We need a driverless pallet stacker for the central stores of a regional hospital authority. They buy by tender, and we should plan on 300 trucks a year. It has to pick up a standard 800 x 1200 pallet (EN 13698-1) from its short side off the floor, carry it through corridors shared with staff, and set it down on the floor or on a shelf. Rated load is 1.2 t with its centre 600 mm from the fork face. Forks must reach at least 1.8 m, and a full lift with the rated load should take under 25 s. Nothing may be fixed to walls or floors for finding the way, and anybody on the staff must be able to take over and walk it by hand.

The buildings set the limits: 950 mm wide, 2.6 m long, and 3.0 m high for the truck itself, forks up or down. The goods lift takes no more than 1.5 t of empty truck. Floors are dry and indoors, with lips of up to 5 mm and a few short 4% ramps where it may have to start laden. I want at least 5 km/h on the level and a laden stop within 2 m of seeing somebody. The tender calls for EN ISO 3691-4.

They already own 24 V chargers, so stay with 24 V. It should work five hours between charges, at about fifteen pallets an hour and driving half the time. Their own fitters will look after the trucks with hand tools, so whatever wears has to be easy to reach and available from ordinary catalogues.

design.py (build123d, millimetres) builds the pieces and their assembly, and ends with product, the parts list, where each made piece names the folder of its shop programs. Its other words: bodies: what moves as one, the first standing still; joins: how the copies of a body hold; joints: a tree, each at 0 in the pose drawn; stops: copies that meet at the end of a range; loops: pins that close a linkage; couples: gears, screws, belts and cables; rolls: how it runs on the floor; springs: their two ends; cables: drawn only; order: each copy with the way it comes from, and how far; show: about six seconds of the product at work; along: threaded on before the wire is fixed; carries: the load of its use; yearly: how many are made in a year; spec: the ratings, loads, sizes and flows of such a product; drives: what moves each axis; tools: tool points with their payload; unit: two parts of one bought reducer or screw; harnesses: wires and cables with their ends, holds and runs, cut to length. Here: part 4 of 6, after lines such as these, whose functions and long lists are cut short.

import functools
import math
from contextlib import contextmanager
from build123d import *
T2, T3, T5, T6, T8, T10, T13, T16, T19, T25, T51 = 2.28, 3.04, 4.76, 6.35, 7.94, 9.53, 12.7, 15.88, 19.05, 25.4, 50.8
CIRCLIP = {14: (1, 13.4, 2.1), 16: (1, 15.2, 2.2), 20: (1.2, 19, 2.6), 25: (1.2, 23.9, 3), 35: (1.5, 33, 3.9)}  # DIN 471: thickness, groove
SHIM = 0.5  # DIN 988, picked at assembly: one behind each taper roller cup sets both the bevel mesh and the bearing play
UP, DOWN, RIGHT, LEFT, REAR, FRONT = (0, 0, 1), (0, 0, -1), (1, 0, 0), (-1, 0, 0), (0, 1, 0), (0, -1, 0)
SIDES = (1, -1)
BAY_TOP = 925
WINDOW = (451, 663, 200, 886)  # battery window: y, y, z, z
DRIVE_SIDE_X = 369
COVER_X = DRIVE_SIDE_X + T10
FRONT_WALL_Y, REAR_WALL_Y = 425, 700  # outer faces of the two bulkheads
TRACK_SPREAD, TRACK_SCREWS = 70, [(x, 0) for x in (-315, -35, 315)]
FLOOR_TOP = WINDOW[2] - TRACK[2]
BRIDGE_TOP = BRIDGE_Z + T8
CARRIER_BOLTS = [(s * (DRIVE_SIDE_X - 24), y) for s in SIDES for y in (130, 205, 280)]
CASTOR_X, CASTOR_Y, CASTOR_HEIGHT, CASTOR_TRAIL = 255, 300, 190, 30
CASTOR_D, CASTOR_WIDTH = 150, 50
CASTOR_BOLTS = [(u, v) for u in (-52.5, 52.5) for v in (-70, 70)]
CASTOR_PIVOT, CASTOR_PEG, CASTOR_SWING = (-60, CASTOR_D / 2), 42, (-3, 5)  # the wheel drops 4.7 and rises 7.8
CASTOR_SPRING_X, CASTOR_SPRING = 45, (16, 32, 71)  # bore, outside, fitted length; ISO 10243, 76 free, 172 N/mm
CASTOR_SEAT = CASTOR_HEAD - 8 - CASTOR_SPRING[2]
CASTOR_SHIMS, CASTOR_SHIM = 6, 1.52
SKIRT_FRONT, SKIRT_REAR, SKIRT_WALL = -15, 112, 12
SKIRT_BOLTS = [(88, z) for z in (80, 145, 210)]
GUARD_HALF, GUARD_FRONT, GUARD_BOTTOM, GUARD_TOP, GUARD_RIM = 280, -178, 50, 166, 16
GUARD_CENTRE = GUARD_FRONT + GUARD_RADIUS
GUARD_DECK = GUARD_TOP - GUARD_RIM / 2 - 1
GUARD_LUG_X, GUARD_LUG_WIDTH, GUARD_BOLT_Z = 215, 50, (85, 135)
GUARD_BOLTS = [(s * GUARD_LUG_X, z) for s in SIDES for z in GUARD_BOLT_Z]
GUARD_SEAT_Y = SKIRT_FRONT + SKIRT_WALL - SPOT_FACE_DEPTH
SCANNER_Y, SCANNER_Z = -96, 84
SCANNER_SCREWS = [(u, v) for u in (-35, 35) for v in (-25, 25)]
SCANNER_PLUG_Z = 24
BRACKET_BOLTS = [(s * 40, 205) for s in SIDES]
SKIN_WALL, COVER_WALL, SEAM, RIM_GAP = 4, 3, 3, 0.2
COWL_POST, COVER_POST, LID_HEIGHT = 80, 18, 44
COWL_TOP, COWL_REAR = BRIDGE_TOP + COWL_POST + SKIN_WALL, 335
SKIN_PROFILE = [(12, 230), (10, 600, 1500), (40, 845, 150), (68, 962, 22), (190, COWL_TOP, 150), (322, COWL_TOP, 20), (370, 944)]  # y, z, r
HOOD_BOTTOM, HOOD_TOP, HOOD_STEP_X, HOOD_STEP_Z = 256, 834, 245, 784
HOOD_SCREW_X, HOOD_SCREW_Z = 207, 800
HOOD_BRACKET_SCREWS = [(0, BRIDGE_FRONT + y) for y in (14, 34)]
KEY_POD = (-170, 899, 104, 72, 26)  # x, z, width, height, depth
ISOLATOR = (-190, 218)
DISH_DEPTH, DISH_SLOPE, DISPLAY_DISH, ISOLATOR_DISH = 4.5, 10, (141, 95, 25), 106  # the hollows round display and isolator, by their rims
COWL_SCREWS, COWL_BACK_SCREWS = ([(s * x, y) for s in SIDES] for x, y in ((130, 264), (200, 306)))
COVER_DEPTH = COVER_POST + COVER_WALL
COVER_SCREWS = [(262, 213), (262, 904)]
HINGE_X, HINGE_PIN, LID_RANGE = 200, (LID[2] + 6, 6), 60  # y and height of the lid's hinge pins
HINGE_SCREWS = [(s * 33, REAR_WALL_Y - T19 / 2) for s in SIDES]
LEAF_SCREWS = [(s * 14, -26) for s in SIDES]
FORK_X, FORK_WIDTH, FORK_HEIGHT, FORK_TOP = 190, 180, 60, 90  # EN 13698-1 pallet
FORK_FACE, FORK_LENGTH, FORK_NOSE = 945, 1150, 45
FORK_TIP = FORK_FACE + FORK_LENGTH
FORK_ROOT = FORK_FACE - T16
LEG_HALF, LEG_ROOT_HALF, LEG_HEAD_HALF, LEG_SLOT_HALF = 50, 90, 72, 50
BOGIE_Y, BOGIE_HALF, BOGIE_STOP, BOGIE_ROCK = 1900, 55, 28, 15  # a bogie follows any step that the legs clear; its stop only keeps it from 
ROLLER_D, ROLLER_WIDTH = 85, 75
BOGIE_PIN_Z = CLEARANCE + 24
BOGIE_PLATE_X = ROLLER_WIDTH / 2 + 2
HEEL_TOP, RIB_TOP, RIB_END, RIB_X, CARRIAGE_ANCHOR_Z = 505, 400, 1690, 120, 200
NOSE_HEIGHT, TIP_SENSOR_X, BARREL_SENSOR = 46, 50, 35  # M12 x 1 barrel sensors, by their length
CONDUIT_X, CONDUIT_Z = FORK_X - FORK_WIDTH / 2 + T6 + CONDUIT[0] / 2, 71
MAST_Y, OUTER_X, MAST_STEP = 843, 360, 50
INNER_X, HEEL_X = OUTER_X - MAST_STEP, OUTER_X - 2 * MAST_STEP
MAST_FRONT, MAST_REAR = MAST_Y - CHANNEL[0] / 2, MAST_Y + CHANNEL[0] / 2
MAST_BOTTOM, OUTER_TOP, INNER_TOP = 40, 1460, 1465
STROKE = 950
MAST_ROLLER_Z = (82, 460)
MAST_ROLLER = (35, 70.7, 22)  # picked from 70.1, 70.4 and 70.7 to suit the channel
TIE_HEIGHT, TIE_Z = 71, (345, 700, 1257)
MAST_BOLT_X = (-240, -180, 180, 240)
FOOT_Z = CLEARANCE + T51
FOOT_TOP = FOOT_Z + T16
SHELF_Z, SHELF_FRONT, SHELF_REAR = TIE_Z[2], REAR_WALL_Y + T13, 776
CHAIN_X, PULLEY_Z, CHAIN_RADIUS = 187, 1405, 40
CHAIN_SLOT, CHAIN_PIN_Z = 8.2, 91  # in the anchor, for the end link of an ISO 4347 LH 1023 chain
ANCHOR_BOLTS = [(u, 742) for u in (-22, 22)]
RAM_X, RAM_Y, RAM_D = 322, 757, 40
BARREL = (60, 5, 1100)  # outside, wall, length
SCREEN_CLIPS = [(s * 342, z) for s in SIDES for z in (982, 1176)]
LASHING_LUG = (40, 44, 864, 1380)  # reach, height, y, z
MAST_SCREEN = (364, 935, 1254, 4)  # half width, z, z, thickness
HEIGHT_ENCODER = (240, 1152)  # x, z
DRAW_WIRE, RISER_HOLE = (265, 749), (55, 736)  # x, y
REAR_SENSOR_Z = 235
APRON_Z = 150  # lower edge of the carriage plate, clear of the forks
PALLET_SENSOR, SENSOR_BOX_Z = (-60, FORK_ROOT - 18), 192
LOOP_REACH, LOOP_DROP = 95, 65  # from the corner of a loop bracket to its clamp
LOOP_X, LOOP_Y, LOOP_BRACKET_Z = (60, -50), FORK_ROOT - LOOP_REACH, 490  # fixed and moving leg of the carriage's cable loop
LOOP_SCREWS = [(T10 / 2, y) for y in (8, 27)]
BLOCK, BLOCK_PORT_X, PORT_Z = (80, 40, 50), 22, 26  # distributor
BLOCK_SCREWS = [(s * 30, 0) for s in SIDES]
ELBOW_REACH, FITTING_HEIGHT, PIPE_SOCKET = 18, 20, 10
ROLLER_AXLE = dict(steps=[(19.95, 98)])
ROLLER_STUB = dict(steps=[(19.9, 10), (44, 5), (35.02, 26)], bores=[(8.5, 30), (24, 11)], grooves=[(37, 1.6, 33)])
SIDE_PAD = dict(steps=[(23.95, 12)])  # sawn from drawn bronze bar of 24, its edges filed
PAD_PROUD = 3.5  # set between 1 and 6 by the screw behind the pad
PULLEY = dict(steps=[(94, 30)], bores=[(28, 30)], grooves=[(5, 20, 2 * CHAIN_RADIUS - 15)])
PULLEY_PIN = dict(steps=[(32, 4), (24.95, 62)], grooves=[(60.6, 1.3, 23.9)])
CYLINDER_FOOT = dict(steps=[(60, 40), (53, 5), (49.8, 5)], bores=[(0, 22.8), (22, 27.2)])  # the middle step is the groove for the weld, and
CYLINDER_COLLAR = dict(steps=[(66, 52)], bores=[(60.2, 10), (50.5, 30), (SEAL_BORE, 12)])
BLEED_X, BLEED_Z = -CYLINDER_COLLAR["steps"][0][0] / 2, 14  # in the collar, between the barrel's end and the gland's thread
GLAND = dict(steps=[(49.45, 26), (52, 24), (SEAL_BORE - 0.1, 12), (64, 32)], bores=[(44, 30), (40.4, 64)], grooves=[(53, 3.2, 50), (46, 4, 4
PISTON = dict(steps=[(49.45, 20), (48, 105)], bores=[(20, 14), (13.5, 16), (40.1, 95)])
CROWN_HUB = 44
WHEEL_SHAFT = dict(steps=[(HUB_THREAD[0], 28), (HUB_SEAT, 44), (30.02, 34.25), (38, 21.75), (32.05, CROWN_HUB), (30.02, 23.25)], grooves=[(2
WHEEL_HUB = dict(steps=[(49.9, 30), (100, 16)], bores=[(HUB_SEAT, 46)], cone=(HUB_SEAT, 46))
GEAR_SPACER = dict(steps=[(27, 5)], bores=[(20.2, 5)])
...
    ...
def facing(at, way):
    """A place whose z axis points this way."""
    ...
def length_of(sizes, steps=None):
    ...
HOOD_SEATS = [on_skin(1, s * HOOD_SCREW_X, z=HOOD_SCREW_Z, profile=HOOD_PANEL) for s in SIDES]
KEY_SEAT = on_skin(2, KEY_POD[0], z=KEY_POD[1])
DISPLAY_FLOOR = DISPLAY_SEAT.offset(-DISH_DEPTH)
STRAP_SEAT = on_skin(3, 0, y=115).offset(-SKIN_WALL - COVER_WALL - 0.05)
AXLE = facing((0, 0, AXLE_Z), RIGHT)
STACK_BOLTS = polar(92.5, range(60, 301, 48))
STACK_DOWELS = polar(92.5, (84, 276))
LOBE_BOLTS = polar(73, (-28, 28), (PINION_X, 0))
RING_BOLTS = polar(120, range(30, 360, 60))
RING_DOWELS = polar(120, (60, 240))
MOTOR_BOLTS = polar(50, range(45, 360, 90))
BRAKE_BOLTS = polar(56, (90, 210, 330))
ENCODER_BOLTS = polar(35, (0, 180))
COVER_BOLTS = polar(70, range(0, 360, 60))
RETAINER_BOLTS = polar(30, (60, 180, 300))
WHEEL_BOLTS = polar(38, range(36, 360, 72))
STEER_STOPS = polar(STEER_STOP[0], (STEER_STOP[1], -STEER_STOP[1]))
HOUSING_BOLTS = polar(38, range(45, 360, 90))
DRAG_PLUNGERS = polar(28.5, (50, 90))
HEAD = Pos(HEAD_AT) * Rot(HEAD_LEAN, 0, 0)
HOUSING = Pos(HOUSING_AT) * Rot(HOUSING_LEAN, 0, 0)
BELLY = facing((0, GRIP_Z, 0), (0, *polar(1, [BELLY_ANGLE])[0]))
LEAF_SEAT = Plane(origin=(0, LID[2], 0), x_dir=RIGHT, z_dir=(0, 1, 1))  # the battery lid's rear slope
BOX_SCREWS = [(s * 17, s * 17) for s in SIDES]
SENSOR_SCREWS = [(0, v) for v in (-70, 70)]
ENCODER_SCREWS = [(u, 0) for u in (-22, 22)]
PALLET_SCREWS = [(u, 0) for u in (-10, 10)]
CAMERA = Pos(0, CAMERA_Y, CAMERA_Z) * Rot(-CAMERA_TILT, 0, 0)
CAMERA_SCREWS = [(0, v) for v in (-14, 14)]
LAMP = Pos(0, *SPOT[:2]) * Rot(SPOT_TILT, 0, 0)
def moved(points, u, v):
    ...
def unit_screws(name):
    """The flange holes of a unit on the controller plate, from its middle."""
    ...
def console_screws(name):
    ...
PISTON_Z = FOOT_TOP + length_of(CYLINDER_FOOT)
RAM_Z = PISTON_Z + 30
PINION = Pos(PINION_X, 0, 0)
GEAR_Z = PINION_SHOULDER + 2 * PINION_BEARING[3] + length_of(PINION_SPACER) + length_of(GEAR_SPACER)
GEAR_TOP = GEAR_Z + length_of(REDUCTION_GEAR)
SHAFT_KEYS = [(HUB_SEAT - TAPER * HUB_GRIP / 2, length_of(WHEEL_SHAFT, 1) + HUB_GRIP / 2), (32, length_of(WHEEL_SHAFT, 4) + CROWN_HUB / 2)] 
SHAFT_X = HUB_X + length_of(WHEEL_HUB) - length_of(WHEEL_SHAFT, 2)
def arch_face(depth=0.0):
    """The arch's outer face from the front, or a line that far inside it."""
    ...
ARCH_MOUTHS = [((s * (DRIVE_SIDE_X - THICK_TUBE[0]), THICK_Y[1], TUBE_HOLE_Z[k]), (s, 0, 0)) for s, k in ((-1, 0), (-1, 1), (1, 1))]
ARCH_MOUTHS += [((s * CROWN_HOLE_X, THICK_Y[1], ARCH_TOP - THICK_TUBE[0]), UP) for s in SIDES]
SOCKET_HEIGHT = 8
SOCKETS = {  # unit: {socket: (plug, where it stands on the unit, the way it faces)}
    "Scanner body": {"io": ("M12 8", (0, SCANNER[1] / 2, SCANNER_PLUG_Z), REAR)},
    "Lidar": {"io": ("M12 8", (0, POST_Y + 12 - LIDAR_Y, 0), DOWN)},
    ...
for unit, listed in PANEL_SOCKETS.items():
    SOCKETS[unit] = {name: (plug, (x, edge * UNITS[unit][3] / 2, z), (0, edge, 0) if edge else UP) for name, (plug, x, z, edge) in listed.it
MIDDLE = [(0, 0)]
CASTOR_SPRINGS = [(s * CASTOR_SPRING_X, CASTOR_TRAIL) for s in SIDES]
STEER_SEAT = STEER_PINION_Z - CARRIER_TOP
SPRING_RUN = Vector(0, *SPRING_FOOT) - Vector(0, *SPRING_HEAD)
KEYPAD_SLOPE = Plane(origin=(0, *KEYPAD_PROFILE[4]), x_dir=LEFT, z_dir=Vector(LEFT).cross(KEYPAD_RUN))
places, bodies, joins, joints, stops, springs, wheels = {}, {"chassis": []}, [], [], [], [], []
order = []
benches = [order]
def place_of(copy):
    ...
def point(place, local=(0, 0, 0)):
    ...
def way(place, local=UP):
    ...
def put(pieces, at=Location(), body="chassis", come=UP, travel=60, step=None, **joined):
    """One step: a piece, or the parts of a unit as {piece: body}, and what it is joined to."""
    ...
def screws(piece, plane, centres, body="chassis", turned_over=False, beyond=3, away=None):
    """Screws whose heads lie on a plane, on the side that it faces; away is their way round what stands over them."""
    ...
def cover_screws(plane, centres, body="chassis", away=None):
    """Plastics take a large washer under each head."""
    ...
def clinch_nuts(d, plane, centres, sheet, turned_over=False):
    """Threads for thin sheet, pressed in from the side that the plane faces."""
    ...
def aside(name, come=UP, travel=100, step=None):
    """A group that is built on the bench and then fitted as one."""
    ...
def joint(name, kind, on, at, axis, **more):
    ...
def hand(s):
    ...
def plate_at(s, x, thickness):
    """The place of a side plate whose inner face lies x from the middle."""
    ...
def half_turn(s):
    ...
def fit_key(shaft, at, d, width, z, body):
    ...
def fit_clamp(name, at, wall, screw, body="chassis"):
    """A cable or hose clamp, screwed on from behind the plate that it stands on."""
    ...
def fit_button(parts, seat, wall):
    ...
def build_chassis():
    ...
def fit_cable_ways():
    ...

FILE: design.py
def build_running_gear():
    for s in SIDES:
        pivot = Pos(s * FORK_X, BOGIE_Y, BOGIE_PIN_Z)
        bogie = joint(f"{hand(s)} bogie", "hinge", "chassis", point(pivot), RIGHT, range=[-BOGIE_ROCK, BOGIE_ROCK], holds_by="load", after={"mast": 60})  # the floor sets its angle, with the forks at travelling height
        with aside(bogie, DOWN, 90):
            first, axles = put("Bogie plate", pivot * plate_at(-1, BOGIE_PLATE_X, T10), bogie), []
            for end, name in ((-1, "inner"), (1, "outer")):
                at = facing((s * FORK_X - ROLLER_WIDTH / 2, BOGIE_Y + end * BOGIE_HALF, ROLLER_D / 2), RIGHT)
                roller = joint(f"{hand(s)} {name} roller", "hinge", bogie, point(at, (0, 0, ROLLER_WIDTH / 2)), RIGHT)
                put("Roller spacer", at * Pos(0, 0, -2), bogie, RIGHT, 15)
                parts = put({"Load roller": roller, "Roller tube": bogie}, at, come=RIGHT, travel=20)
                places["Roller tube"][-1] = at * Pos(0, 0, 14)
                for z in (0, ROLLER_WIDTH - 14):
                    put({"Roller bearing inner": bogie, "Roller bearing outer": roller}, at * Pos(0, 0, z))
                    parts += benches[-1].pop()["put"]  # they come fitted in the roller
                put("Roller spacer", at * Pos(0, 0, ROLLER_WIDTH), bogie, RIGHT, 15)
                axles.append(at * Pos(0, 0, (ROLLER_WIDTH - length_of(ROLLER_AXLE)) / 2))
                wheels.append([roller, parts[0]])
            second = put("Bogie plate", pivot * plate_at(1, BOGIE_PLATE_X, T10), bogie, RIGHT, 15)
            for seat in axles:
                put("Roller axle", seat, bogie, RIGHT, 120)
            spots = [(s * FORK_X + k * (BOGIE_PLATE_X + T10 / 2), BOGIE_Y + end * BOGIE_HALF) for k in SIDES for end in SIDES]
            screws("Set screw M5x8", level(ROLLER_D / 2 - 17.98), spots, bogie, True, 10)
        put("Bogie pin", pivot * facing((-LEG_HEAD_HALF, 0, 0), RIGHT), come=(s, 0, 0), travel=150)
        screws("Set screw M6x12", level(BOGIE_PIN_Z + 21.98), [(s * FORK_X + (LEG_HEAD_HALF + LEG_SLOT_HALF) / 2, BOGIE_Y)])
        (pin,) = screws("Cap screw M8x30", side(s * (FORK_X + LEG_HEAD_HALF)), [(BOGIE_Y + BOGIE_STOP, BOGIE_PIN_Z)], turned_over=s < 0)
        stops.extend({"joint": bogie, "at": end * BOGIE_ROCK, "between": [second if s > 0 else first, pin]} for end in SIDES)
        at = Pos(s * CASTOR_X, CASTOR_Y, 0)
        swivel = joint(f"{hand(s)} castor", "hinge", "chassis", point(at, (0, 0, CASTOR_HEIGHT - 17)), UP)
        arm = joint(f"{hand(s)} castor arm", "hinge", swivel, point(at, (0, *CASTOR_PIVOT)), RIGHT, range=list(CASTOR_SWING))
        wheel = joint(f"{hand(s)} castor wheel", "hinge", arm, point(at, (0, CASTOR_TRAIL, CASTOR_D / 2)), RIGHT)
        for k in reversed(range(CASTOR_SHIMS)):
            put("Castor shim", at * Pos(0, 0, CASTOR_HEIGHT + k * CASTOR_SHIM), come=DOWN, travel=200)
        parts = put({"Castor plate": "chassis", "Castor fork": swivel, "Castor arm": arm, "Castor wheel": wheel}, at, come=DOWN, travel=200)
        places["Castor wheel"][-1] = at * facing((0, CASTOR_TRAIL, CASTOR_D / 2), RIGHT)
        for spot in CASTOR_SPRINGS:
            seat = at * Pos(*spot, CASTOR_SEAT)
            springs.append({"copy": put("Castor spring", seat, swivel), "from": [swivel, point(seat, (0, 0, CASTOR_SPRING[2]))], "to": [arm, point(seat)]})
            parts += order.pop()["put"]  # it comes fitted in the castor
        stops.extend({"joint": arm, "at": end, "between": parts[1:3]} for end in CASTOR_SWING)
        screws("Cap screw M10x30", level(CASTOR_HEIGHT - 6), moved(CASTOR_BOLTS, s * CASTOR_X, CASTOR_Y), turned_over=True, beyond=CASTOR_HEIGHT)
        wheels.append([wheel, parts[3]])


LOOP_SEAT = Plane(origin=(0, LOOP_REACH, -LOOP_DROP), x_dir=REAR, z_dir=LEFT).location
LOOP_BRACKETS = [Pos(x + s * CLAMPS["Loop clamp"][1], LOOP_Y - s * LOOP_REACH, z) * half_turn(s) for s, x, z in zip(SIDES, LOOP_X, (SHELF_Z, LOOP_BRACKET_Z))]


def build_outer_mast():
    with aside("outer mast", REAR, 200):
        foot = put("Mast foot", Pos(0, 0, FOOT_Z))
        rails = [put("Outer channel", Pos(s * OUTER_X, MAST_Y, 0) * Rot(0, 0, 90 * s), come=REAR, weld=foot) for s in SIDES]
        ties = [put(name, Pos(0, REAR_WALL_Y, z), come=FRONT, weld=rails) for name, z in zip(("Mast tie", "Mast tie", "Top tie"), TIE_Z)]
        web = put("Tie web", Pos(0, 0, TIE_Z[1]), travel=800, weld=[ties[1], *rails])  # stitched along the tie, 80 long behind each screw and block
        shelf = put("Mast shelf", Pos(0, 0, SHELF_Z), travel=220, weld=[ties[2], *rails])
        for strap, deck, z in zip(ties[1:], (web, shelf), TIE_Z[1:]):
            for s, rail in zip(SIDES, rails):
                put("Tie block", Pos(0, 0, z + T16 + T51 / 2) * Rot(0, 90 - 90 * s, 0), travel=220, weld=[strap, deck, rail])  # dressed flush in the cylinder's way
        put("Shelf web", Pos(0, SHELF_FRONT + T6, 0), come=DOWN, weld=shelf)
        put("Lifting eye", Pos(0, SHELF_FRONT, TIE_Z[2] + TIE_HEIGHT), weld=ties[2])
        for s, rail in zip(SIDES, rails):
            put("Lashing lug", Pos(s * OUTER_X, *LASHING_LUG[2:]) * half_turn(s), come=(s, 0, 0), weld=rail)
        for n, (x, z) in enumerate(SCREEN_CLIPS, 1):
            with aside(f"screen clip {n}", FRONT, 60):
                clip = put("Screen clip", Pos(0, 0, z) * Rot(0, 180 * (x < 0), 0), weld=rails[x < 0])
                clinch_nuts(6, across(REAR_WALL_Y + MAST_SCREEN[3] + T3), [(x, z)], clip, True)
        pads = [facing((s * OUTER_X, MAST_Y + 22, REAR_SENSOR_Z), (s, 0, 0)) * half_turn(s) for s in SIDES]
        for at, rail in zip(pads, rails):
            put("Sensor pad", at, come=way(at), weld=rail)
        put("Cable grommet", facing((*RISER_HOLE, TIE_Z[1] + T16), DOWN), travel=20, press=web)
        for at in pads:
            put("Rear sensor", at * Pos(0, 0, T6), come=way(at))
            screws("Button screw M5x10", Plane(at).offset(T6 + 4), SENSOR_SCREWS)
        put("Height encoder", Pos(HEIGHT_ENCODER[0], SHELF_FRONT + T6, HEIGHT_ENCODER[1]), come=REAR)
        screws("Button screw M6x16", across(SHELF_FRONT), moved(ENCODER_SCREWS, *HEIGHT_ENCODER))
        block = Pos(0, RAM_Y, FOOT_TOP)
        with aside("oil block"):
            put("Oil block", block)
            screws("Oil plug M8x8", side(BLOCK[0] / 2), [(RAM_Y, FOOT_TOP + PORT_Z)])
            unions = [put("Pipe fitting", block * Pos(s * BLOCK_PORT_X, 0, BLOCK[2])) for s in SIDES]
            put("Hose nipple", block * facing((0, -BLOCK[1] / 2, PORT_Z), FRONT), come=FRONT)
        screws("Cap screw M6x25", level(FOOT_Z), moved(BLOCK_SCREWS, 0, RAM_Y), turned_over=True)
        for s, union in zip(SIDES, unions):
            build_cylinder(s, union)
    screws("Cap screw M16x30", across(SHELF_FRONT), [(x, z + TIE_HEIGHT / 2) for x in MAST_BOLT_X for z in TIE_Z[:2]], turned_over=True)

def build_cylinder(s, union):
    def at(z):
        return Pos(s * RAM_X, RAM_Y, z) * half_turn(-s)

    barrel_z = FOOT_TOP + length_of(CYLINDER_FOOT, 2)
    collar_z = barrel_z + BARREL[2] - CYLINDER_COLLAR["bores"][0][1]
    gland_z = collar_z + length_of(CYLINDER_COLLAR) - length_of(GLAND, 3)
    with aside(f"{hand(s)} cylinder", UP, 1400):
        foot = put("Cylinder foot", at(FOOT_TOP))
        barrel = put("Cylinder barrel", at(barrel_z), weld=foot)
        put("Cylinder collar", at(collar_z), weld=barrel)
        with aside(f"{hand(s)} ram", UP, 1200):
            put("Ram", at(RAM_Z), "inner mast")
            piston = put("Piston", at(PISTON_Z), "inner mast", DOWN, 100)
            screws("Cap screw M12x35", Plane(at(PISTON_Z + PISTON["bores"][0][1])), MIDDLE, "inner mast", True)
        with aside(f"{hand(s)} gland", UP, 260):
            gland = put("Gland", at(gland_z))
            put("Ram bush", at(gland_z), come=DOWN, press=gland)
            put("Rod seal", at(gland_z + GLAND["recesses"][0][0] + 0.35))
            put("Wiper", at(gland_z + GLAND["recesses"][1][0] + 0.25))
            put("Gland ring", at(gland_z + GLAND["grooves"][0][0] + 1.6), come=DOWN)
        screws("Oil plug M5x6", Plane(at(collar_z) * side(BLEED_X).location), [(0, BLEED_Z)], turned_over=True)
    put("Washer M10", at(FOOT_Z - 2), come=DOWN)
    screws("Cap screw M10x30", Plane(at(FOOT_Z - 2)), MIDDLE, turned_over=True)
    port = Plane(origin=(s * (RAM_X - BARREL[0] / 2), RAM_Y, FOOT_TOP + PORT_Z + 3), x_dir=UP, z_dir=(-s, 0, 0))
    valve = put("Burst valve", port.location, come=(-s, 0, 0), travel=15)
    put("Oil pipe", Pos(s * BLOCK_PORT_X, RAM_Y, FOOT_TOP + BLOCK[2] + FITTING_HEIGHT - PIPE_SOCKET) * half_turn(s), travel=20, crimp=[union, valve])  # cutting rings under union nuts, which can be undone
    stops.extend([{"joint": "mast", "at": 0, "between": [piston, foot]}, {"joint": "mast", "at": STROKE, "between": [piston, gland]}])


def fit_mast_rollers(body, x, carriers):
    seats = [(facing((s * (x - length_of(ROLLER_STUB, 1)), MAST_Y, z), (s, 0, 0)), carrier) for s, carrier in zip(SIDES, carriers) for z in MAST_ROLLER_Z]
    stubs = [put("Roller stub", at, body, way(at), 15, weld=carrier) for at, carrier in seats]
    for n, ((at, _), stub) in enumerate(zip(seats, stubs), 1):
        seat = at * Pos(0, 0, length_of(ROLLER_STUB, 2))
        roller = joint(f"{body} roller {n}", "hinge", body, point(seat, (0, 0, MAST_ROLLER[2] / 2)), RIGHT)
        put({"Mast roller inner": body, "Mast roller outer": roller}, seat, come=way(at), travel=30, press=stub)
        put("Circlip 35", seat * Pos(0, 0, MAST_ROLLER[2]), body, way(at), 10, snap=stub)
        back = length_of(ROLLER_STUB) + PAD_PROUD - length_of(SIDE_PAD)
        put("Side pad", at * Pos(0, 0, back), body, way(at), 15)
        screws("Set screw M10x30", Plane(at).offset(back - 30), MIDDLE, body, True, 45, (0, -200, 0))


def fit_chain_anchor(x, y, z, thickness, body, *away):
    """The stud passes a lug whose underside is at z, and a nut on each side sets the chain."""
    with aside(f"{body} chain anchor {hand(x)}", step={"path": [(0, 0, 46), *away]}):
        put("Chain anchor", Pos(x, y, z - 24), body)
        put("Anchor nut", Pos(x, y, z + thickness), body, DOWN, 70)
        at = facing((x - 16, y, z - 24 + CHAIN_PIN_Z), RIGHT)
        put("Pin clip", at * Pos(0, 0, 30.25), body, RIGHT, 5, snap=put("Chain pin", at, body, LEFT, 35))
    put("Anchor nut", Pos(x, y, z - 14.8), body, DOWN, 30)


def fit_carriage_sensors():
    fit_clamp("Loop clamp", LOOP_BRACKETS[1] * LOOP_SEAT, T10, 16, "carriage")
    put("Pallet sensor", Pos(*PALLET_SENSOR, APRON_Z) * Rot(0, 180, 0), "carriage", DOWN)
    screws("Cap screw M4x16", level(APRON_Z + T6), moved(PALLET_SCREWS, *PALLET_SENSOR), "carriage")
    box = across(FORK_ROOT).location * Pos(0, SENSOR_BOX_Z)
    put("Sensor box", box, "carriage", FRONT)
    screws("Cap screw M4x35", Plane(box).offset(24), BOX_SCREWS, "carriage")
    for s in SIDES:
        put("Tip sensor", facing((s * (FORK_X - TIP_SENSOR_X), FORK_TIP - 1, FORK_TOP - T6 - NOSE_HEIGHT / 2), FRONT), "carriage", step={"path": [(0, -10, 0), (0, 0, -60)]})


def build_inner_mast():
    mast = "inner mast"
    with aside(mast, UP, 1500):
        head = put("Mast head", Pos(0, 0, INNER_TOP), mast)
        for x in (-CHAIN_X, CHAIN_X):
            for s in SIDES:
                put("Pulley lug", Pos(x, MAST_Y, PULLEY_Z) * plate_at(s, length_of(PULLEY) / 2 + 0.5, T13), mast, DOWN, weld=head)
        rails = [put("Inner channel", Pos(s * INNER_X, MAST_Y, 0) * Rot(0, 0, 90 * s), mast, DOWN, weld=head) for s in SIDES]
        put("Inner tie", Pos(0, MAST_FRONT, 0), mast, FRONT, weld=rails)
        fit_mast_rollers(mast, INNER_X, rails)
        for s in SIDES:
            at = facing((s * (CHAIN_X - length_of(PULLEY) / 2), MAST_Y, PULLEY_Z), (s, 0, 0))
            pulley = joint(f"{hand(s)} pulley", "hinge", mast, (s * CHAIN_X, MAST_Y, PULLEY_Z), RIGHT)
            with aside(pulley, DOWN):
                put("Pulley bush", at, pulley, way(at), press=put("Chain pulley", at, pulley))
            pin = at * Pos(0, 0, -0.5 - T13 - length_of(PULLEY_PIN, 1))
            axle = put("Pulley pin", pin, mast, way(at, DOWN), 70)
            put("Circlip 25", pin * Pos(0, 0, PULLEY_PIN["grooves"][0][0]), mast, way(at), 10, snap=axle)
            screws("Set screw M6x12", level(PULLEY_Z - 24.48), [(s * CHAIN_X + k * (length_of(PULLEY) + 1 + T13) / 2, MAST_Y) for k in SIDES], mast, True, 30)
        with aside("carriage", DOWN, 520):
            back, heels = put("Carriage plate", Pos(0, FORK_FACE, 0), "carriage"), []
            for s in SIDES:
                heels.append(put("Fork heel", plate_at(s, HEEL_X - T16, T16), "carriage", FRONT, weld=back))
                rib = put("Fork rib", plate_at(s, RIB_X, T16), "carriage", FRONT, weld=back)
                fork = put("Fork", Pos(s * FORK_X, 0, 0), "carriage", step={"path": [(0, 100, 0), (0, 0, 100)]}, weld=[heels[-1], rib])
                put("Fork nose", Pos(s * FORK_X, FORK_TIP, FORK_TOP - T6 - NOSE_HEIGHT * (s < 0)) * Rot(0, 90 - 90 * s, 0), "carriage", DOWN, weld=fork)
                put("Fork conduit", facing((s * CONDUIT_X, FORK_FACE, CONDUIT_Z), REAR), "carriage", DOWN, weld=fork)  # tacked
                put("Chain lug", Pos(0, 0, CARRIAGE_ANCHOR_Z + T16 * (s < 0)) * Rot(0, 90 - 90 * s, 0), "carriage", FRONT, 130, weld=[heels[-1], rib, back])
            put("Sensor lug", Pos(*PALLET_SENSOR, APRON_Z), "carriage", FRONT, weld=back)
            put("Loop bracket", LOOP_BRACKETS[1], "carriage", FRONT, weld=back)
            fit_mast_rollers("carriage", HEEL_X, heels)
            fit_carriage_sensors()
            for s in SIDES:
                fit_chain_anchor(s * CHAIN_X, MAST_Y + CHAIN_RADIUS, CARRIAGE_ANCHOR_Z, T16, "carriage", (0, -100, 0))
    screws("Cap screw M12x45", level(INNER_TOP + T25), [(s * RAM_X, RAM_Y) for s in SIDES], mast)
    put("Wire end", facing((*DRAW_WIRE, INNER_TOP), DOWN), mast, DOWN, 20)
    for s in SIDES:
        put("Anchor bracket", Pos(s * CHAIN_X, 0, SHELF_Z - T19), come=REAR, travel=200)
        screws("Cap screw M12x35", level(SHELF_Z + T16), moved(ANCHOR_BOLTS, s * CHAIN_X, 0))
        fit_chain_anchor(s * CHAIN_X, MAST_Y - CHAIN_RADIUS, SHELF_Z - T19, T19, "chassis", (-s * 100, 0, 0), (0, 130, 0))
    put("Loop bracket", LOOP_BRACKETS[0], come=REAR, travel=200)
    screws("Cap screw M5x25", Plane(LOOP_BRACKETS[0]).offset(T16), LOOP_SCREWS, away=(0, 200, 0))
    fit_clamp("Loop clamp", LOOP_BRACKETS[0] * LOOP_SEAT, T10, 16)
    put("Mast screen", Pos(0, REAR_WALL_Y + MAST_SCREEN[3], 0), come=FRONT)
    cover_screws(across(REAR_WALL_Y), SCREEN_CLIPS)


PANEL_FACE = across(PANEL_Y)


def build_controller_plate():
    with aside("controller plate", FRONT, 400):
        put("Controller plate", across(FRONT_WALL_Y).location)
        for name, (x, z, *_) in UNITS.items():
            put(name, PANEL_FACE.location * Pos(x, z), come=FRONT)
            screws("Button screw M5x10", PANEL_FACE.offset(4), moved(unit_screws(name), x, z))
        for spot in BRANCH_FUSES:
            put("Branch fuse", place_of("Distributor-1") * Pos(*spot, UNITS["Distributor"][4]), come=FRONT, travel=15, press="Distributor-1")
        with aside("loom rail", FRONT, 60):
            rail = PANEL_FACE.location * Pos(0, LOOM_Z)
            put("Loom rail", rail)
            fit_clamp("Cable clamp", rail * Pos(*MOTOR_CLAMP, LOOM_RAIL[2] + T2), T2, 8)
        screws("Button screw M5x8", PANEL_FACE.offset(T2), [(x, LOOM_Z) for x in LOOM_RAIL[:2]])
        for name, xs, z in (("Plus bar", PLUS_BAR, PLUS_Z), ("Minus bar", MINUS_BAR, MINUS_Z), ("Fuse bar", FUSE_BAR, PLUS_Z)):
            put(name, PANEL_FACE.location * Pos(0, z, TERMINAL_HEIGHT), come=FRONT)
            screws("Cap screw M8x16", PANEL_FACE.offset(TERMINAL_HEIGHT + T3), [(x, z) for x in xs])
    screws("Button screw M6x16", PANEL_FACE, PANEL_SCREWS)


def screw_lugs(*units):
    for name in units:
        for x in OUTPUTS[name]:
            put("Cap screw M8x16", PANEL_FACE.location * Pos(x, OUTPUT_Z, TERMINAL_HEIGHT + LUG), step={"path": [(0, -22, 0), (0, 0, 300)]})


STEERING = Pos(0, STEER_Y, 0)


def build_gearbox():
    def axle(x):
        return STEERING * AXLE * Pos(0, 0, x)

    def upright(z):
        return STEERING * PINION * Pos(0, 0, z)

    unit, wheel, shaft, over = "drive unit", "drive wheel", "bevel shaft", Rot(180, 0, 0)
    case = put("Gear case", STEERING, unit)
    for spot in STACK_DOWELS:  # they locate lid and ring gear, and carry the steering torque
        put(f"Dowel {DOWEL}x32", STEERING * Pos(*spot, CASE_TOP - 11), unit, travel=20, press=case)
    put("Axle seal", axle(5), unit, LEFT, 20, press=case)
    put("Axle shim", axle(AXLE_SEAT_X - SHIM), unit, RIGHT, 120)
    with aside("wheel shaft", RIGHT, 200):
        spindle = put("Wheel shaft", axle(SHAFT_X), wheel)
        near = put({"Axle bearing inner": wheel, "Axle bearing outer": unit}, axle(AXLE_SEAT_X), come=LEFT, travel=110, press=spindle)
        fit_key(spindle, axle(SHAFT_X), SHAFT_KEYS[1][0], 8, SHAFT_KEYS[1][1], wheel)
        put("Crown wheel", axle(CROWN_X), wheel, RIGHT, 75, press=spindle)  # shrunk on: the fit carries 800 N m
        put("Crown spacer", axle(CROWN_X + CROWN_HUB), wheel, RIGHT)
        far = put({"Axle bearing inner": wheel, "Axle bearing outer": unit}, axle(SHAFT_X + length_of(WHEEL_SHAFT)) * over, come=RIGHT, press=spindle)
    with aside("case cover", RIGHT, 60):
        at = axle(CASE_FACE_X - length_of(CASE_COVER, 2))
        cover = put("Case cover", at, unit)
        put("Cover ring", at * Pos(0, 0, CASE_COVER["grooves"][0][0] + 1.6), unit, LEFT)
        put("Axle shim", at * Pos(0, 0, AXLE_BEARING[2]), unit, LEFT)
        screws("Oil plug M8x8", Plane(at).offset(length_of(CASE_COVER)), [DRAIN], unit)
    screws("Cap screw M6x20", Plane(axle(CASE_FACE_X + CASE_COVER["steps"][2][1])), COVER_BOLTS, unit)
    screws("Oil plug M12x12", side(PINION_X + LOBE_R), [(STEER_Y, FILLER_Z)], unit)
    put("Pinion shim", upright(PINION_SEAT_Z - SHIM), unit, travel=110)
    with aside(shaft, UP, 140):
        pinion = put("Bevel pinion", upright(0), shaft)
        low = put({"Pinion bearing inner": shaft, "Pinion bearing outer": unit}, upright(PINION_SEAT_Z), travel=100, press=pinion)
        put("Pinion spacer", upright(PINION_SEAT_Z + PINION_BEARING[2]), shaft, travel=90)
        high = put({"Pinion bearing inner": shaft, "Pinion bearing outer": unit}, upright(CASE_FLOOR - SHIM) * over, press=pinion)
        put("Gear spacer", upright(GEAR_Z - length_of(GEAR_SPACER)), shaft)
        fit_key(pinion, upright(0), 20, 6, GEAR_TOP - 12.5, shaft)
    joins.extend([rings[1], seat, "press"] for rings, seat in ((near, case), (far, cover), (low, case), (high, case)))
    put("Pinion shim", upright(CASE_FLOOR - SHIM), unit)
    put("Bearing retainer", upright(CASE_FLOOR), unit)
    screws("Button screw M5x12", Plane(upright(CASE_FLOOR + T5)), RETAINER_BOLTS, unit)
    put("Reduction gear", upright(GEAR_Z), shaft)
    put("Pinion nut", upright(GEAR_TOP), shaft)  # with high-strength thread locker
    fit_key(spindle, axle(SHAFT_X), SHAFT_KEYS[0][0], 8, SHAFT_KEYS[0][1], wheel)
    put("Wheel hub", axle(HUB_X), wheel, LEFT)
    put("Hub washer", axle(HUB_X - 3), wheel, LEFT)
    put("Hub nut", axle(HUB_X - 3) * over, wheel, LEFT)
    put(["Wheel centre", "Drive tyre"], axle(0), wheel, LEFT, 150)
    screws("Cap screw M10x25", Plane(axle(HUB_X + length_of(WHEEL_HUB, 1) - 12)), WHEEL_BOLTS, wheel, True)
    wheels.append(["traction", "Drive tyre-1"])


def build_drive():
    def deck(z):
        return Plane(STEERING * Pos(0, 0, z))

    unit, rotor = "drive unit", "motor shaft"
    with aside("drive", FRONT, 420):
        build_gearbox()
        with aside("traction motor"):
            put({"Traction motor": unit, "Traction rotor": rotor}, deck(LID_TOP).location)
            put("Case lid", deck(CASE_TOP).location, unit, DOWN)  # on liquid gasket, above the oil; not drawn
            screws("Cap screw M8x25", deck(CASE_TOP), MOTOR_BOLTS, unit, True)
            fit_key("Traction rotor-1", STEERING, 14, 5, MOTOR_PINION_Z + 10, rotor)
            put("Motor pinion", deck(MOTOR_PINION_Z).location, rotor, DOWN)
            put("Circlip 14", deck(MOTOR_PINION_Z - CIRCLIP[14][0]).location, rotor, DOWN, snap="Traction rotor-1")
            top = deck(LID_TOP + MOTOR_HEIGHT)
            put({"Brake disc": rotor, "Brake": unit}, top.location, travel=70, press="Traction rotor-1")  # the disc slides on a splined hub that is keyed to the shaft
            screws("Cap screw M6x60", top.offset(BRAKE[1]), BRAKE_BOLTS, unit)
            put("Speed encoder", top.offset(BRAKE[1]).location, unit)
            screws("Button screw M4x8", top.offset(BRAKE[1] + 2), ENCODER_BOLTS, unit)
        screws("Cap screw M6x25", deck(LID_TOP), LOBE_BOLTS, unit)
        put("Breather", deck(LID_TOP).location * Pos(*BREATHER), unit, travel=15)
        put("Ring gear", deck(LID_TOP).location, unit, travel=340)
        with aside("slewing ring", UP, 310):
            _, outer = put({"Slewing ring inner": unit, "Slewing ring outer": "chassis"}, deck(RING_Z).location)
            for spot in RING_DOWELS:
                put(f"Dowel {DOWEL}x32", deck(CARRIER_Z - 10).location * Pos(*spot), travel=20, press=outer)
        screws("Cap screw M8x90", deck(RING_Z + SLEWING_RING[3]), STACK_BOLTS, unit)
        with aside("drive carrier", UP, 360):
            carrier = put("Drive carrier", deck(CARRIER_Z).location)
            for spot in STEER_STOPS:
                put("Steering stop", deck(CASE_TOP + 2).location * Pos(*spot), come=DOWN, weld=carrier)
        screws("Cap screw M10x40", deck(CARRIER_TOP), RING_BOLTS)
        at = deck(CARRIER_TOP).location * Pos(STEER_MOTOR_X, 0)
        with aside("steering gearmotor", UP, 90):
            flange, _ = put({"Steering gearmotor": "chassis", "Steering output": "steering shaft"}, at)
            for spot in STEER_MOTOR_DOWELS:
                put(f"Dowel {DOWEL}x32", at * Pos(*spot, -22), come=DOWN, travel=20, press=flange)
        screws("Cap screw M8x25", Plane(at).offset(10), STEER_MOTOR_BOLTS)
        fit_key("Steering output-1", at, 20, 6, STEER_SEAT + 12, "steering shaft")
        benches[-1][-1]["travel"] = 5
        put("Steering pinion", at * Pos(0, 0, STEER_SEAT), "steering shaft", DOWN)
        put("Circlip 20", at * Pos(0, 0, STEER_SEAT - CIRCLIP[20][0]), "steering shaft", DOWN, snap="Steering output-1")
    screws("Cap screw M12x45", level(CARRIER_TOP), CARRIER_BOLTS)
    pack = Pos(PACK_X, PACK_Y, CARRIER_TOP)
    with aside("power unit", FRONT, 350):
        put("Oil tank", pack)
        put("Pump motor", pack)
        screws("Cap screw M6x20", Plane(pack).offset(TANK_HEIGHT - 6), TANK_SCREWS, turned_over=True, beyond=TANK_HEIGHT)
    screws("Cap screw M8x20", level(CARRIER_TOP + 6), moved(PACK_BOLTS, PACK_X, PACK_Y), beyond=100)
    screw_lugs("Traction controller", "Pump controller")


def build_skirt():
    centre = Pos(0, GUARD_CENTRE, 0)
    with aside("skirt", FRONT, 150):
        put("Skirt")
        put("Scanner bracket", Pos(0, SCANNER_Y, SCANNER_Z), come=FRONT)
        screws("Button screw M6x12", across(SKIRT_FRONT - T3), BRACKET_BOLTS)
        put("Cable grommet", facing((0, SKIRT_FRONT - T3, SCANNER_Z + SCANNER_PLUG_Z), REAR), come=FRONT, travel=20, press="Scanner bracket-1")
        put(["Scanner body", "Scanner head"], Pos(0, SCANNER_Y, SCANNER_Z), come=FRONT, travel=130)
        screws("Button screw M5x10", level(SCANNER_Z - T3), moved(SCANNER_SCREWS, 0, SCANNER_Y), turned_over=True)
        with aside("scanner guard", FRONT, 170):
            rim = put("Guard rim", centre * Pos(0, 0, GUARD_TOP - GUARD_RIM / 2))
            top = put("Guard top", centre * Pos(0, 0, GUARD_DECK), weld=rim)
            for s in SIDES:
                put("Guard lug", Pos(s * GUARD_LUG_X, SKIRT_FRONT, 0), come=DOWN, weld=top)
            put("Guard wall", centre, come=DOWN, weld=rim)
        screws("Cap screw M10x25", across(GUARD_SEAT_Y), GUARD_BOLTS, turned_over=True)
    for s in SIDES:
        put("Skirt shim", plate_at(s, COVER_X, T3), come=REAR, travel=50)
        for y, z in SKIRT_BOLTS:
            put("Washer M8", facing((s * DRIVE_SIDE_X, y, z), (-s, 0, 0)), come=(-s, 0, 0), travel=15)
        screws("Cap screw M8x25", side(s * (DRIVE_SIDE_X - 1.6)), SKIRT_BOLTS, turned_over=s > 0)


def build_battery():
    """It rolls in from the right until it meets the left wall, and the latch drops into its tray."""
    tracks = []
    for s in SIDES:
        at = Pos(0, BATTERY_Y + s * TRACK_SPREAD, FLOOR_TOP)
        tracks.append(put("Roller track", at, travel=800))
        screws("Button screw M6x12", Plane(at).offset(3), TRACK_SCREWS)
    put(["Battery tray", "Battery cells"], Pos(BATTERY_X, BATTERY_Y, WINDOW[2]), come=RIGHT, travel=820, rests=tracks)
    keeper = Pos(KEEPER_X, FRONT_WALL_Y + T13, KEEPER_Z)
    with aside("battery keeper", UP, 130):
        put("Battery keeper", keeper)
        put("Battery latch", keeper * Pos(0, KEEPER_HOLE, KEEPER[1]), travel=80)
    screws("Cap screw M8x20", across(FRONT_WALL_Y + T13 + KEEPER[1]), moved(KEEPER_SCREWS, KEEPER_X, KEEPER_Z), turned_over=True)
    screw_lugs("Fuse box")


TILT = Pos(0, TILT_Y, TILT_Z)
SPRING = TILT * Plane(origin=(SPRING_X, *SPRING_HEAD), x_dir=SPRING_RUN, z_dir=RIGHT).location
HEAD_FRONT = TILT * HEAD * Plane.XZ.location


def build_turret():
    def at(z, y=SWIVEL_Y):
        return Pos(0, y, BRIDGE_TOP + z)

    height, gears = length_of(TILLER_HOUSING), -length_of(TILLER_SPACER) - length_of(TILLER_GEAR)
    meshed = Rot(0, 0, 180 / TILLER_TEETH[1])
    put({"Tiller sensor": "chassis", "Sensor spindle": "sensor shaft"}, at(0, TILLER_SENSOR_Y))
    places["Sensor spindle"][-1] = at(0, TILLER_SENSOR_Y) * meshed
    with aside("tiller bearing"):
        housing = put("Tiller housing", at(0))
        rings = [put({"Tiller bearing outer": "chassis", "Tiller bearing inner": "turret"}, at(z), come=come, press=housing) for z, come in ((0, DOWN), (height - 12, UP))]
    screws("Button screw M6x16", Plane(at(length_of(TILLER_HOUSING, 1))), HOUSING_BOLTS)
    put("Friction disc", at(height - FRICTION_DISC["bores"][0][1]))
    with aside("turret", UP, 120):
        base = put("Turret plate", Pos(0, SWIVEL_Y, TURRET_Z), "turret")
        put("Tiller shaft", at(height - length_of(TILLER_SHAFT, 1)), "turret", DOWN, weld=base, press=[pair[1] for pair in rings])
        put("Spring lug", TILT * Pos(SPRING_X - 3.2 - T10, 0, 0), "turret", weld=base)
        put("Tilt cam", TILT * Pos(CAM_X - T6 / 2, 0, 0), "turret", weld=base)
        for s in SIDES:
            put("Tiller cheek", TILT * plate_at(s, TILLER_CHEEK_X, T13), "turret", weld=base)
        finger = put("Swivel lug", Pos(0, SWIVEL_Y - SWIVEL_STOP_R, TURRET_Z - SWIVEL_LUG), "turret", DOWN, weld=base)
    stops.extend({"joint": "swivel", "at": s * SWIVEL_RANGE, "between": [finger, f"Swivel stop-{n}"]} for n, s in enumerate(SIDES, 1))
    for spot in DRAG_PLUNGERS:
        put("Drag plunger", at(height + FRICTION_DISC["bores"][1][1]) * Pos(*spot), "turret", travel=20)
    put("Tiller spacer", at(-length_of(TILLER_SPACER)), "turret", DOWN)
    fit_key("Tiller shaft-1", place_of("Tiller shaft-1"), TILLER_KEY[0], 5, TILLER_KEY[1], "turret")
    put("Tiller gear", at(gears), "turret", DOWN)
    put("Circlip 25", at(gears - CIRCLIP[25][0]), "turret", DOWN, snap="Tiller shaft-1")
    wheel = put("Sensor gear", at(gears, TILLER_SENSOR_Y) * meshed, "sensor shaft", DOWN, 30)
    pin = place_of(wheel) * facing((-13, 0, length_of(SENSOR_GEAR, 1) / 2), RIGHT)
    put("Spring pin", pin, "sensor shaft", step={"path": [way(pin, (0, 0, 60)), (0, -300, 0)]}, press=["Sensor spindle-1", wheel])


def build_cowl():
    for s in SIDES:
        put("Hood bracket", Pos(s * HOOD_SCREW_X, 0, 0), come=FRONT, travel=200)
        screws("Button screw M6x16", level(BRIDGE_TOP), moved(HOOD_BRACKET_SCREWS, s * HOOD_SCREW_X, 0))
    for x, y in COWL_SCREWS + COWL_BACK_SCREWS:
        put(f"Standoff M6x{COWL_POST}", Pos(x, y, BRIDGE_TOP))
    with aside("cowl", FRONT, 350):
        cowl = put("Cowl")
        strap = put("Flap strap", STRAP_SEAT.location, come=DOWN, glue=cowl)
        put("Tiller flap", come=(0, -0.6, 0.8), glue=strap)
        pod = facing(KEY_SEAT.origin, REAR)
        put("Key pod", pod, come=FRONT, glue=cowl)
        fit_button("Key switch", pod * facing((0, 0, KEY_POD[4]), DOWN), COVER_WALL)
        seat = DISPLAY_FLOOR.offset(0.05).location
        put(["Display", "Display glass"], seat, come=way(seat))
        put("Display clamp", seat, come=way(seat, DOWN), press="Display-1")  # it ratchets onto ribs on the case
        fit_button(["Button body", "Isolator knob"], Pos(*ISOLATOR, COWL_TOP - DISH_DEPTH), SKIN_WALL)
    put("Cowl back", come=REAR, travel=120)
    cover_screws(level(COWL_TOP), COWL_SCREWS, away=(0, -350, 0))
    cover_screws(level(COWL_TOP), COWL_BACK_SCREWS, away=(0, 250, 0))

def build_arch():
    with aside("arch", UP, 260):
        tube = put("Arch tube")
        strip = put("Crown strip", Pos(0, THICK_Y[1], 0), weld=tube)
        rail = put("Arch rail", come=FRONT, weld=strip)
        ends = []
        for s in SIDES:
            put("Arch foot", plate_at(s, DRIVE_SIDE_X - T13, T13), come=(s, 0, 0), weld=[tube, rail])
            ends.append(put("Arch side", plate_at(s, DRIVE_SIDE_X, T3), come=(s, 0, 0), weld=[tube, rail]))
        with aside("console shell", FRONT, 200):
            clinch_nuts(5, across(CONSOLE_REAR - T2), CONSOLE_SCREWS, put("Console shell", weld=ends))
        head = put("Head plate", Pos(0, 0, HEAD_PLATE_Z), weld=strip)
        with aside("sensor housing", step={"path": [(0, 0, -60), (0, 350, 0)]}):
            housing = put("Sensor housing", HOUSING)
            for s in SIDES:
                put("Housing side", plate_at(s, HOUSING_HALF - T2, T2), come=(s, 0, 0), weld=[housing, head])
            put("Scanner shelf", HOUSING * Pos(CURTAIN_AT) * Pos(0, 0, -T3), come=way(HOUSING, DOWN), travel=200, weld=housing)
        post = put("Lidar post", Pos(0, POST_Y, HEAD_PLATE_TOP), weld=head)
        put("Lidar plate", Pos(0, LIDAR_Y, POST_TOP), weld=post)
        for n, s in enumerate(SIDES, 1):
            clinch_nuts(4, Plane(HOUSING * side(s * (HOUSING_HALF - T2)).location), VISOR_SCREWS, f"Housing side-{n}", s > 0)
        put("Tube bush", facing((THICK_TUBE[0] / 2 - DRIVE_SIDE_X, THICK_Y[0], ARCH_FOOT), UP), come=DOWN, travel=15, press=tube)
        for k, (at, inward) in enumerate(ARCH_MOUTHS):
            put("Cable grommet" if k else "Grip grommet", facing(at, inward), come=tuple(-Vector(inward)), travel=10, press=tube)
        build_console()
    for s in SIDES:
        for y, z in ARCH_BOLTS:
            put("Washer M12", facing((s * COVER_X, y, z), (s, 0, 0)), come=(s, 0, 0))
        screws("Hexagon bolt M12x25", side(s * (COVER_X + 2.5)), ARCH_BOLTS, turned_over=s < 0)
    put("Lidar", Pos(0, LIDAR_Y, POST_TOP + T5))
    screws("Button screw M6x12", level(POST_TOP), moved(LIDAR_SCREWS, 0, LIDAR_Y), turned_over=True)
    curtain = HOUSING * Pos(CURTAIN_AT)
    put(["Scanner body", "Scanner head"], curtain, come=way(HOUSING), travel=200)
    screws("Button screw M5x10", Plane(curtain).offset(-T3), SCANNER_SCREWS, turned_over=True)
    put("Visor", HOUSING, come=way(HOUSING))
    put("Depth camera", CAMERA, come=REAR)
    for s in SIDES:
        screws("Button screw M4x8", Plane(HOUSING * side(s * (VISOR_HALF - 0.1)).location), VISOR_SCREWS, turned_over=s < 0)
        screws("Button screw M4x8", Plane(CAMERA * side(s * HOUSING_HALF).location), CAMERA_SCREWS, turned_over=s < 0)
    put("Lamp grommet", facing((*SPOT_LEAD_HOLE, HEAD_PLATE_TOP), DOWN), travel=20, press="Head plate-1")
    put("Spot bracket", Pos(0, 0, HEAD_PLATE_TOP), come=FRONT)
    screws("Button screw M6x10", level(HEAD_PLATE_TOP + T3), SPOT_BOLTS)
    put(["Spot lamp", "Spot lens"], LAMP, step={"path": [(0, -20, 10), (0, -60, 60)]})
    for s in SIDES:
        screws("Button screw M6x12", Plane(LAMP * side(s * SPOT_BRACKET_HALF).location), SPOT_SCREWS, turned_over=s < 0)


def build_console():
    put(["Touch screen", "Screen glass"], across(CONSOLE_FRONT).location * Pos(*SCREEN[:2]), come=FRONT)
    screws("Button screw M4x8", across(CONSOLE_FRONT + T2), moved(SCREEN_SCREWS, *SCREEN[:2]), turned_over=True)
    for s in SIDES:
        stop, amber = (facing((s * (DRIVE_SIDE_X + T3), BUTTON_Y, z), (s, 0, 0)) for z in (STOP_Z, AMBER_Z))
        put("Stop disc", stop, come=way(stop))
        fit_button(["Button body", "Stop head"], stop * Pos(0, 0, 1), T3 + 1)
        fit_button("Amber lamp", amber, T3)
    for name, (x, y, *_) in CONSOLE_UNITS.items():
        put(name, Pos(x, y, CONSOLE_FLOOR), step={"path": [(0, 0, 40), (0, 200, 0)]})
        screws("Button screw M4x8", level(CONSOLE_BOTTOM), moved(console_screws(name), x, y), turned_over=True)
    put("Aerial", Pos(*AERIAL, CONSOLE_TOP))
    put("Aerial nut", facing((*AERIAL, CONSOLE_TOP - T2), DOWN), come=DOWN, travel=30)
    corners = moved(BOARD_HOLES, BOARD_X, BOARD_Y)
    for x, y in corners:
        put("Board standoff", Pos(x, y, CONSOLE_FLOOR), travel=40, press="Console shell-1")
    put("Interface board", Pos(BOARD_X, BOARD_Y, CONSOLE_FLOOR + BOARD_POST), step={"path": [(0, 0, 40), (0, 200, 0)]})
    screws("Cap screw M3x6", level(CONSOLE_FLOOR + BOARD_POST + BOARD[2]), corners, beyond=40)


def build_tiller():
    put({"Gas spring tube": "spring tube", "Gas spring rod": "spring rod"}, SPRING, come=FRONT, travel=80)
    put("Spring screw", TILT * facing((SPRING_X - 3.2, *SPRING_FOOT), RIGHT), "turret", RIGHT, 20)
    with aside("tiller arm", step={"path": [(0, 0, 200), (0, -200, 0)]}):
        arm = put("Tiller arm", TILT, "tiller")
        for s in SIDES:
            put("Tilt bush", TILT * facing((s * ARM_ROOM_HALF, 0, 0), (s, 0, 0)), "tiller", (s, 0, 0), press=arm)
        put("Tilt switch", TILT * Pos(CAM_X, 0, SWITCH_FACE), "tiller", DOWN, 90)
    # The eye is pinned, in sight through the spigot, while the spring is slack and the arm stands 10 high; a clamp then draws the arm down for the tilt pin.
    put("Dowel 8x80", TILT * facing((-40, *SPRING_HEAD), RIGHT), "tiller", LEFT, 90, press=arm)
    pin = TILT * facing((-TILLER_CHEEK_X - T13 - length_of(TILT_PIN, 1), 0, 0), RIGHT)
    put("Tilt pin", pin, "turret", LEFT, 130)
    put("Circlip 16", pin * Pos(0, 0, TILT_PIN["grooves"][0][0]), "turret", RIGHT, snap="Tilt pin-1")
    stops.extend({"joint": "tilt", "at": end, "between": [arm, "Spring lug-1"]} for end in (0, TILT_RANGE))
    halves = [HEAD_FRONT * Rot(0, 180, 0), HEAD_FRONT]

    def fit_shell(piece, at, rows):
        put(piece, at, "tiller", way(at), 40)
        screws("Button screw M5x10", Plane(at).offset(SHELL_DEPTH), [(0, z) for z in rows], "tiller")

    fit_shell("Yoke shell", halves[0], YOKE_SCREW_Z)
    for spot in YOKE_POSTS:
        put("Yoke post", HEAD_FRONT * Pos(*spot, SHELL_WALL - SHELL_DEPTH), "tiller", way(HEAD_FRONT))
    screws("Button screw M4x8", Plane(halves[0]).offset(SHELL_DEPTH), YOKE_POSTS, "tiller")
    with aside("tiller pod", way(HEAD_FRONT)):
        put("Tiller switches", HEAD_FRONT, "tiller")
        put("Grip bar", HEAD_FRONT * facing((-GRIP_HALF, GRIP_Z, 0), RIGHT), "tiller", LEFT, 240)
        screws("Set screw M5x8", Plane(HEAD_FRONT).offset(GRIP_D / 2 + 8), GRIP_SCREWS, "tiller")
        for s in SIDES:
            put("Throttle paddle", HEAD_FRONT * Pos(s * 68, GRIP_Z), "tiller", (s, 0, 0), 170)
        put("Tiller grommet", HEAD_FRONT * facing((0, GROMMET_Z, 0), REAR), "tiller", way(HEAD_FRONT))
        fit_shell("Pod shell", halves[1], POD_SCREW_Z)
        fit_shell("Pod back", halves[0], POD_SCREW_Z[:1])
        put("Tiller keypad", HEAD_FRONT, "tiller", way(halves[0]))
        screws("Button screw M5x16", Plane(halves[0]).offset(SHELL_DEPTH + KEYPAD[-1][1]), [(0, POD_SCREW_Z[1])], "tiller")
        for name, spot in TILLER_KEYS.items():
            put(f"{name.title()} button", HEAD_FRONT * KEYPAD_SLOPE.location * Pos(*spot), "tiller", way(HEAD_FRONT * KEYPAD_SLOPE.location), 15)
        put("Belly button", HEAD_FRONT, "tiller", way(HEAD_FRONT * BELLY))
    fit_shell("Yoke shell", halves[1], YOKE_SCREW_Z)
    screws("Button screw M4x8", Plane(halves[1]).offset(SHELL_DEPTH), YOKE_POSTS, "tiller")


def close_covers():
    put("Console back", Pos(0, CONSOLE_REAR + T2, 0), come=REAR)
    screws("Button screw M5x8", across(CONSOLE_REAR + T2), CONSOLE_SCREWS, turned_over=True)
    for s in SIDES:
        for y, z in COVER_SCREWS:
            put(f"Standoff M6x{COVER_POST}", facing((s * COVER_X, y, z), (s, 0, 0)), come=(s, 0, 0))
        put(f"Side cover {hand(s)}", Pos(s * COVER_X, 0, 0), come=(s, 0, 0))
        screws("Button screw M6x12", side(s * (COVER_X + COVER_DEPTH)), COVER_SCREWS, turned_over=s < 0)
    hinges = [Pos(s * HINGE_X, 0, BAY_TOP) for s in SIDES]
    with aside("battery lid", UP, 45):
        put("Battery lid", Pos(0, 0, BAY_TOP), "lid")
        for at in hinges:
            put({"Hinge leaf": "lid", "Hinge base": "chassis"}, at, come=tuple(LEAF_SEAT.z_dir))
            cover_screws(Plane(at * LEAF_SEAT.offset(-SKIN_WALL).location * Rot(0, 180, 0)), LEAF_SCREWS, "lid")
    for at in hinges:
        screws("Button screw M6x12", Plane(at).offset(3), HINGE_SCREWS)
    stops.append({"joint": "lid", "at": 0, "between": ["Battery lid-1", "Bay side right-1"]})
    put("Hood", step={"turn": {"at": (0, SKIN_PROFILE[0][0], HOOD_BOTTOM), "axis": RIGHT, "angle": 1.5}, "path": [(0, 0, 70), (0, -200, 0)]})
    for seat in HOOD_SEATS:
        cover_screws(seat.offset(0.03), MIDDLE)


joint("steering", "hinge", "chassis", (0, STEER_Y, RING_Z + 15), UP, moves="drive unit", range=[-STEER_RANGE, STEER_RANGE])
joint("traction", "hinge", "drive unit", (0, STEER_Y, AXLE_Z), RIGHT, moves="drive wheel")
joint("bevel shaft", "hinge", "drive unit", (PINION_X, STEER_Y, PINION_SEAT_Z + 30), UP)
joint("motor shaft", "hinge", "drive unit", (0, STEER_Y, LID_TOP + MOTOR_HEIGHT / 2), UP)
joint("steering shaft", "hinge", "chassis", (STEER_MOTOR_X, STEER_Y, CARRIER_TOP), UP)
joint("mast", "slide", "chassis", (0, MAST_Y, SHELF_Z), UP, moves="inner mast", range=[0, STROKE])
joint("carriage", "slide", "inner mast", (0, MAST_Y, MAST_ROLLER_Z[1]), UP, range=[0, STROKE])
joint("swivel", "hinge", "chassis", (0, SWIVEL_Y, BRIDGE_TOP + 28), UP, moves="turret", range=[-SWIVEL_RANGE, SWIVEL_RANGE], holds_by=["Friction disc-1", "Drag plunger-1"])
joint("sensor shaft", "hinge", "chassis", (0, TILLER_SENSOR_Y, BRIDGE_TOP), UP)
joint("tilt", "hinge", "turret", point(TILT), RIGHT, moves="tiller", range=[0, TILT_RANGE], holds_by="hand")
joint("lid", "hinge", "chassis", (0, HINGE_PIN[0], BAY_TOP + HINGE_PIN[1]), LEFT, range=[0, LID_RANGE], holds_by=["Hinge base-1", "Hinge leaf-1"])
joint("spring tube", "hinge", "tiller", point(SPRING), RIGHT)
joint("spring rod", "slide", "spring tube", point(SPRING, (100, 0, 0)), way(SPRING, RIGHT), range=[-40, 0])

build_chassis()
fit_cable_ways()
build_running_gear()
build_outer_mast()
build_inner_mast()
build_controller_plate()
build_drive()
build_skirt()
build_battery()
build_turret()
build_arch()
build_tiller()
build_cowl()
close_covers()


# ---------------------------------------------------------------- wiring
# Rail   Source                              Feeds                                              Harness
# B+     battery, 24 V, fused 160 A          contactor, then traction and pump controllers      Battery, bus bars
# STEER  fuse box, 24 V, fused 20 A          steering controller                                Control loom
# CTRL   fuse box, 24 V, fused 10 A          key switch                                         Control loom
# KEY    key switch, 24 V, 8 A               converter, logic of traction and pump controllers  Control loom
# VIN    converter, 24 V, limited to 8 A     safety controller with its sensors, both scanners, Control loom, Arch
#                                            contactor, brake and valve; distributor, arch
# BRANCH distributor, 24 V, each fused 2 A   tiller module; display                             Tiller, Display
# +24V   interface board, 24 V, fused 5 A    computer, screen, camera, switch, lidar, lamps     console cables
# GND, the converter's minus, is bonded to B- at the fuse box and nowhere else: brake and valve current and the interlock signal return that way.
# CAN is one twisted pair from the interface board by safety, steering, traction and pump controllers to the distributor, with 120 ohm at both ends; the height encoder has the second port.
# Traction motor 75 A and its sensor: traction controller. Pump motor 120 A in short runs: pump controller, which stops lowering when its pressure sensor finds the chains slack.
# Steering motor 13 A, its encoder and both channels of the tiller's angle: steering controller. Tilt switch: tiller module. Lamps: low-side switches on the interface board.
# Both scanners, the rear, pallet and fork-tip sensors, speed and height encoders, battery latch, horn and both channels of all three stop buttons: safety controller.
# It feeds the main contactor's coil, the two steering enables, the brake and the lowering valve; the motor controllers switch only the minus of the last two.
# A stop, an open battery latch, or the key turned off, so cuts all drives: the brake closes by its springs and the valve seats.

harnesses = []
RAIL_Y = PANEL_Y - LOOM_RAIL[2]
SENSOR_CABLE, FLEX_CABLE, ETHERNET = ("4x0.25 cable", 4.8), ("4x0.25 robot cable", 4.8), ("Cat6", 5.5)
SCANNER_CABLE, THIN_CABLE, ENCODER_CABLE = ("8x0.25 cable", 6), ("3x0.14 cable", 3.5), ("8x0.14 screened robot cable", 5.5)
CAN_CABLE = ("4x0.25 screened twisted pair robot cable", 5.3)


def socket(copy, name="io", **more):
    plug, foot, out = SOCKETS[copy.rpartition("-")[0]][name]
    mouth = place_of(copy) * facing(foot, out)
    return {"on": copy, "by": plug, "at": point(mouth, (0, 0, SOCKET_HEIGHT)), "out": way(mouth), "row": way(mouth, RIGHT), "keyed": "marked sleeve", **more}


def lead(copy, at, out, by="lead", row=RIGHT, **more):
    return {"on": copy, "by": by, "at": point(place_of(copy), at), "out": way(place_of(copy), out), "row": way(place_of(copy), row), **more}


def header(ref):
    return {"board": "Interface board-1", "ref": ref}


def lugs(unit):
    return {f"lug{n}": {"on": f"{unit}-1", "by": "ring M8", "at": (x, PANEL_Y - TERMINAL_HEIGHT, OUTPUT_Z), "out": UP, "row": FRONT} for n, x in enumerate(OUTPUTS[unit], 1)}


def on_tongue(name, d):
    return {"tie": "Loom rail-1", "at": (TIE_TONGUES[name], RAIL_Y - T2 - d / 2, LOOM_Z + 20), "along": UP}


def in_clamp(copy, along):
    return {"by": copy, "at": point(place_of(copy), (0, 0, CLAMPS[copy.rpartition("-")[0]][1])), "along": along}


def step_of(copy, steps):
    """The list of steps that puts a copy, and its place there."""
    for k, step in enumerate(steps):
        found = step_of(copy, step["steps"]) if "group" in step else (steps, k) if copy in step["put"] else None
        if found:
            return found


def on_mount(host, at, up, along, d):
    """A tie on a mount, which is stuck on when its host has been welded and painted."""
    place = Plane(origin=at, x_dir=along, z_dir=up).location
    mount = put("Tie mount", place, glue=host, step={"path": [tuple(15 * Vector(up)), (0, 0, 100)]} if host == "Console shell-1" else {"from": up, "travel": 40})
    on_arch = host.startswith(("Console", "Housing"))
    steps, k = step_of(f"Cable grommet-{len(places['Cable grommet'])}" if on_arch else host if host in ("Skirt-1", "Controller plate-1") else "Swivel stop-2", order)
    steps.insert(k + 1, order.pop())
    return {"tie": mount, "at": point(place, (0, 0, MOUNT_HEIGHT + d / 2)), "along": along}


def harness(name, after, ends, runs, holds=None, **conductors):
    harnesses.append({"name": name, "after": after, "ends": ends, "holds": holds or {}, "runs": runs, **conductors})


def ready_made(cable, start="a", end="b", amps=0.3):
    return {"kind": cable[0], "d": cable[1], "from": start, "to": end, "amps": amps}


def patch(name, after, cable, a, b, route, amps=0.3, **holds):
    """One cable between two units."""
    harness(name, after, {"a": a, "b": b}, [["a", *route, "b"]], holds, cables=[ready_made(cable, amps=amps)])


def in_arch(s):
    """From the crown hole down inside one leg of the thick tube, and out into the console."""
    _, (leg, knee, _), (shoulder, top, _) = arch_face(THICK_TUBE[0] / 2)[:3]
    points = [(CROWN_HOLE_X, top - 20), (90, top), (205, top - 25), (shoulder + 26, top - 128), (leg - 3, knee), (leg, TUBE_HOLE_Z[1] + 50), (leg - 20, TUBE_HOLE_Z[1])]
    return [(s * x, THICK_Y[1], z) for x, z in points]


PLATE_FITTED, PACK_FITTED = "Button screw M6x16-8", "Cap screw M8x20-4"
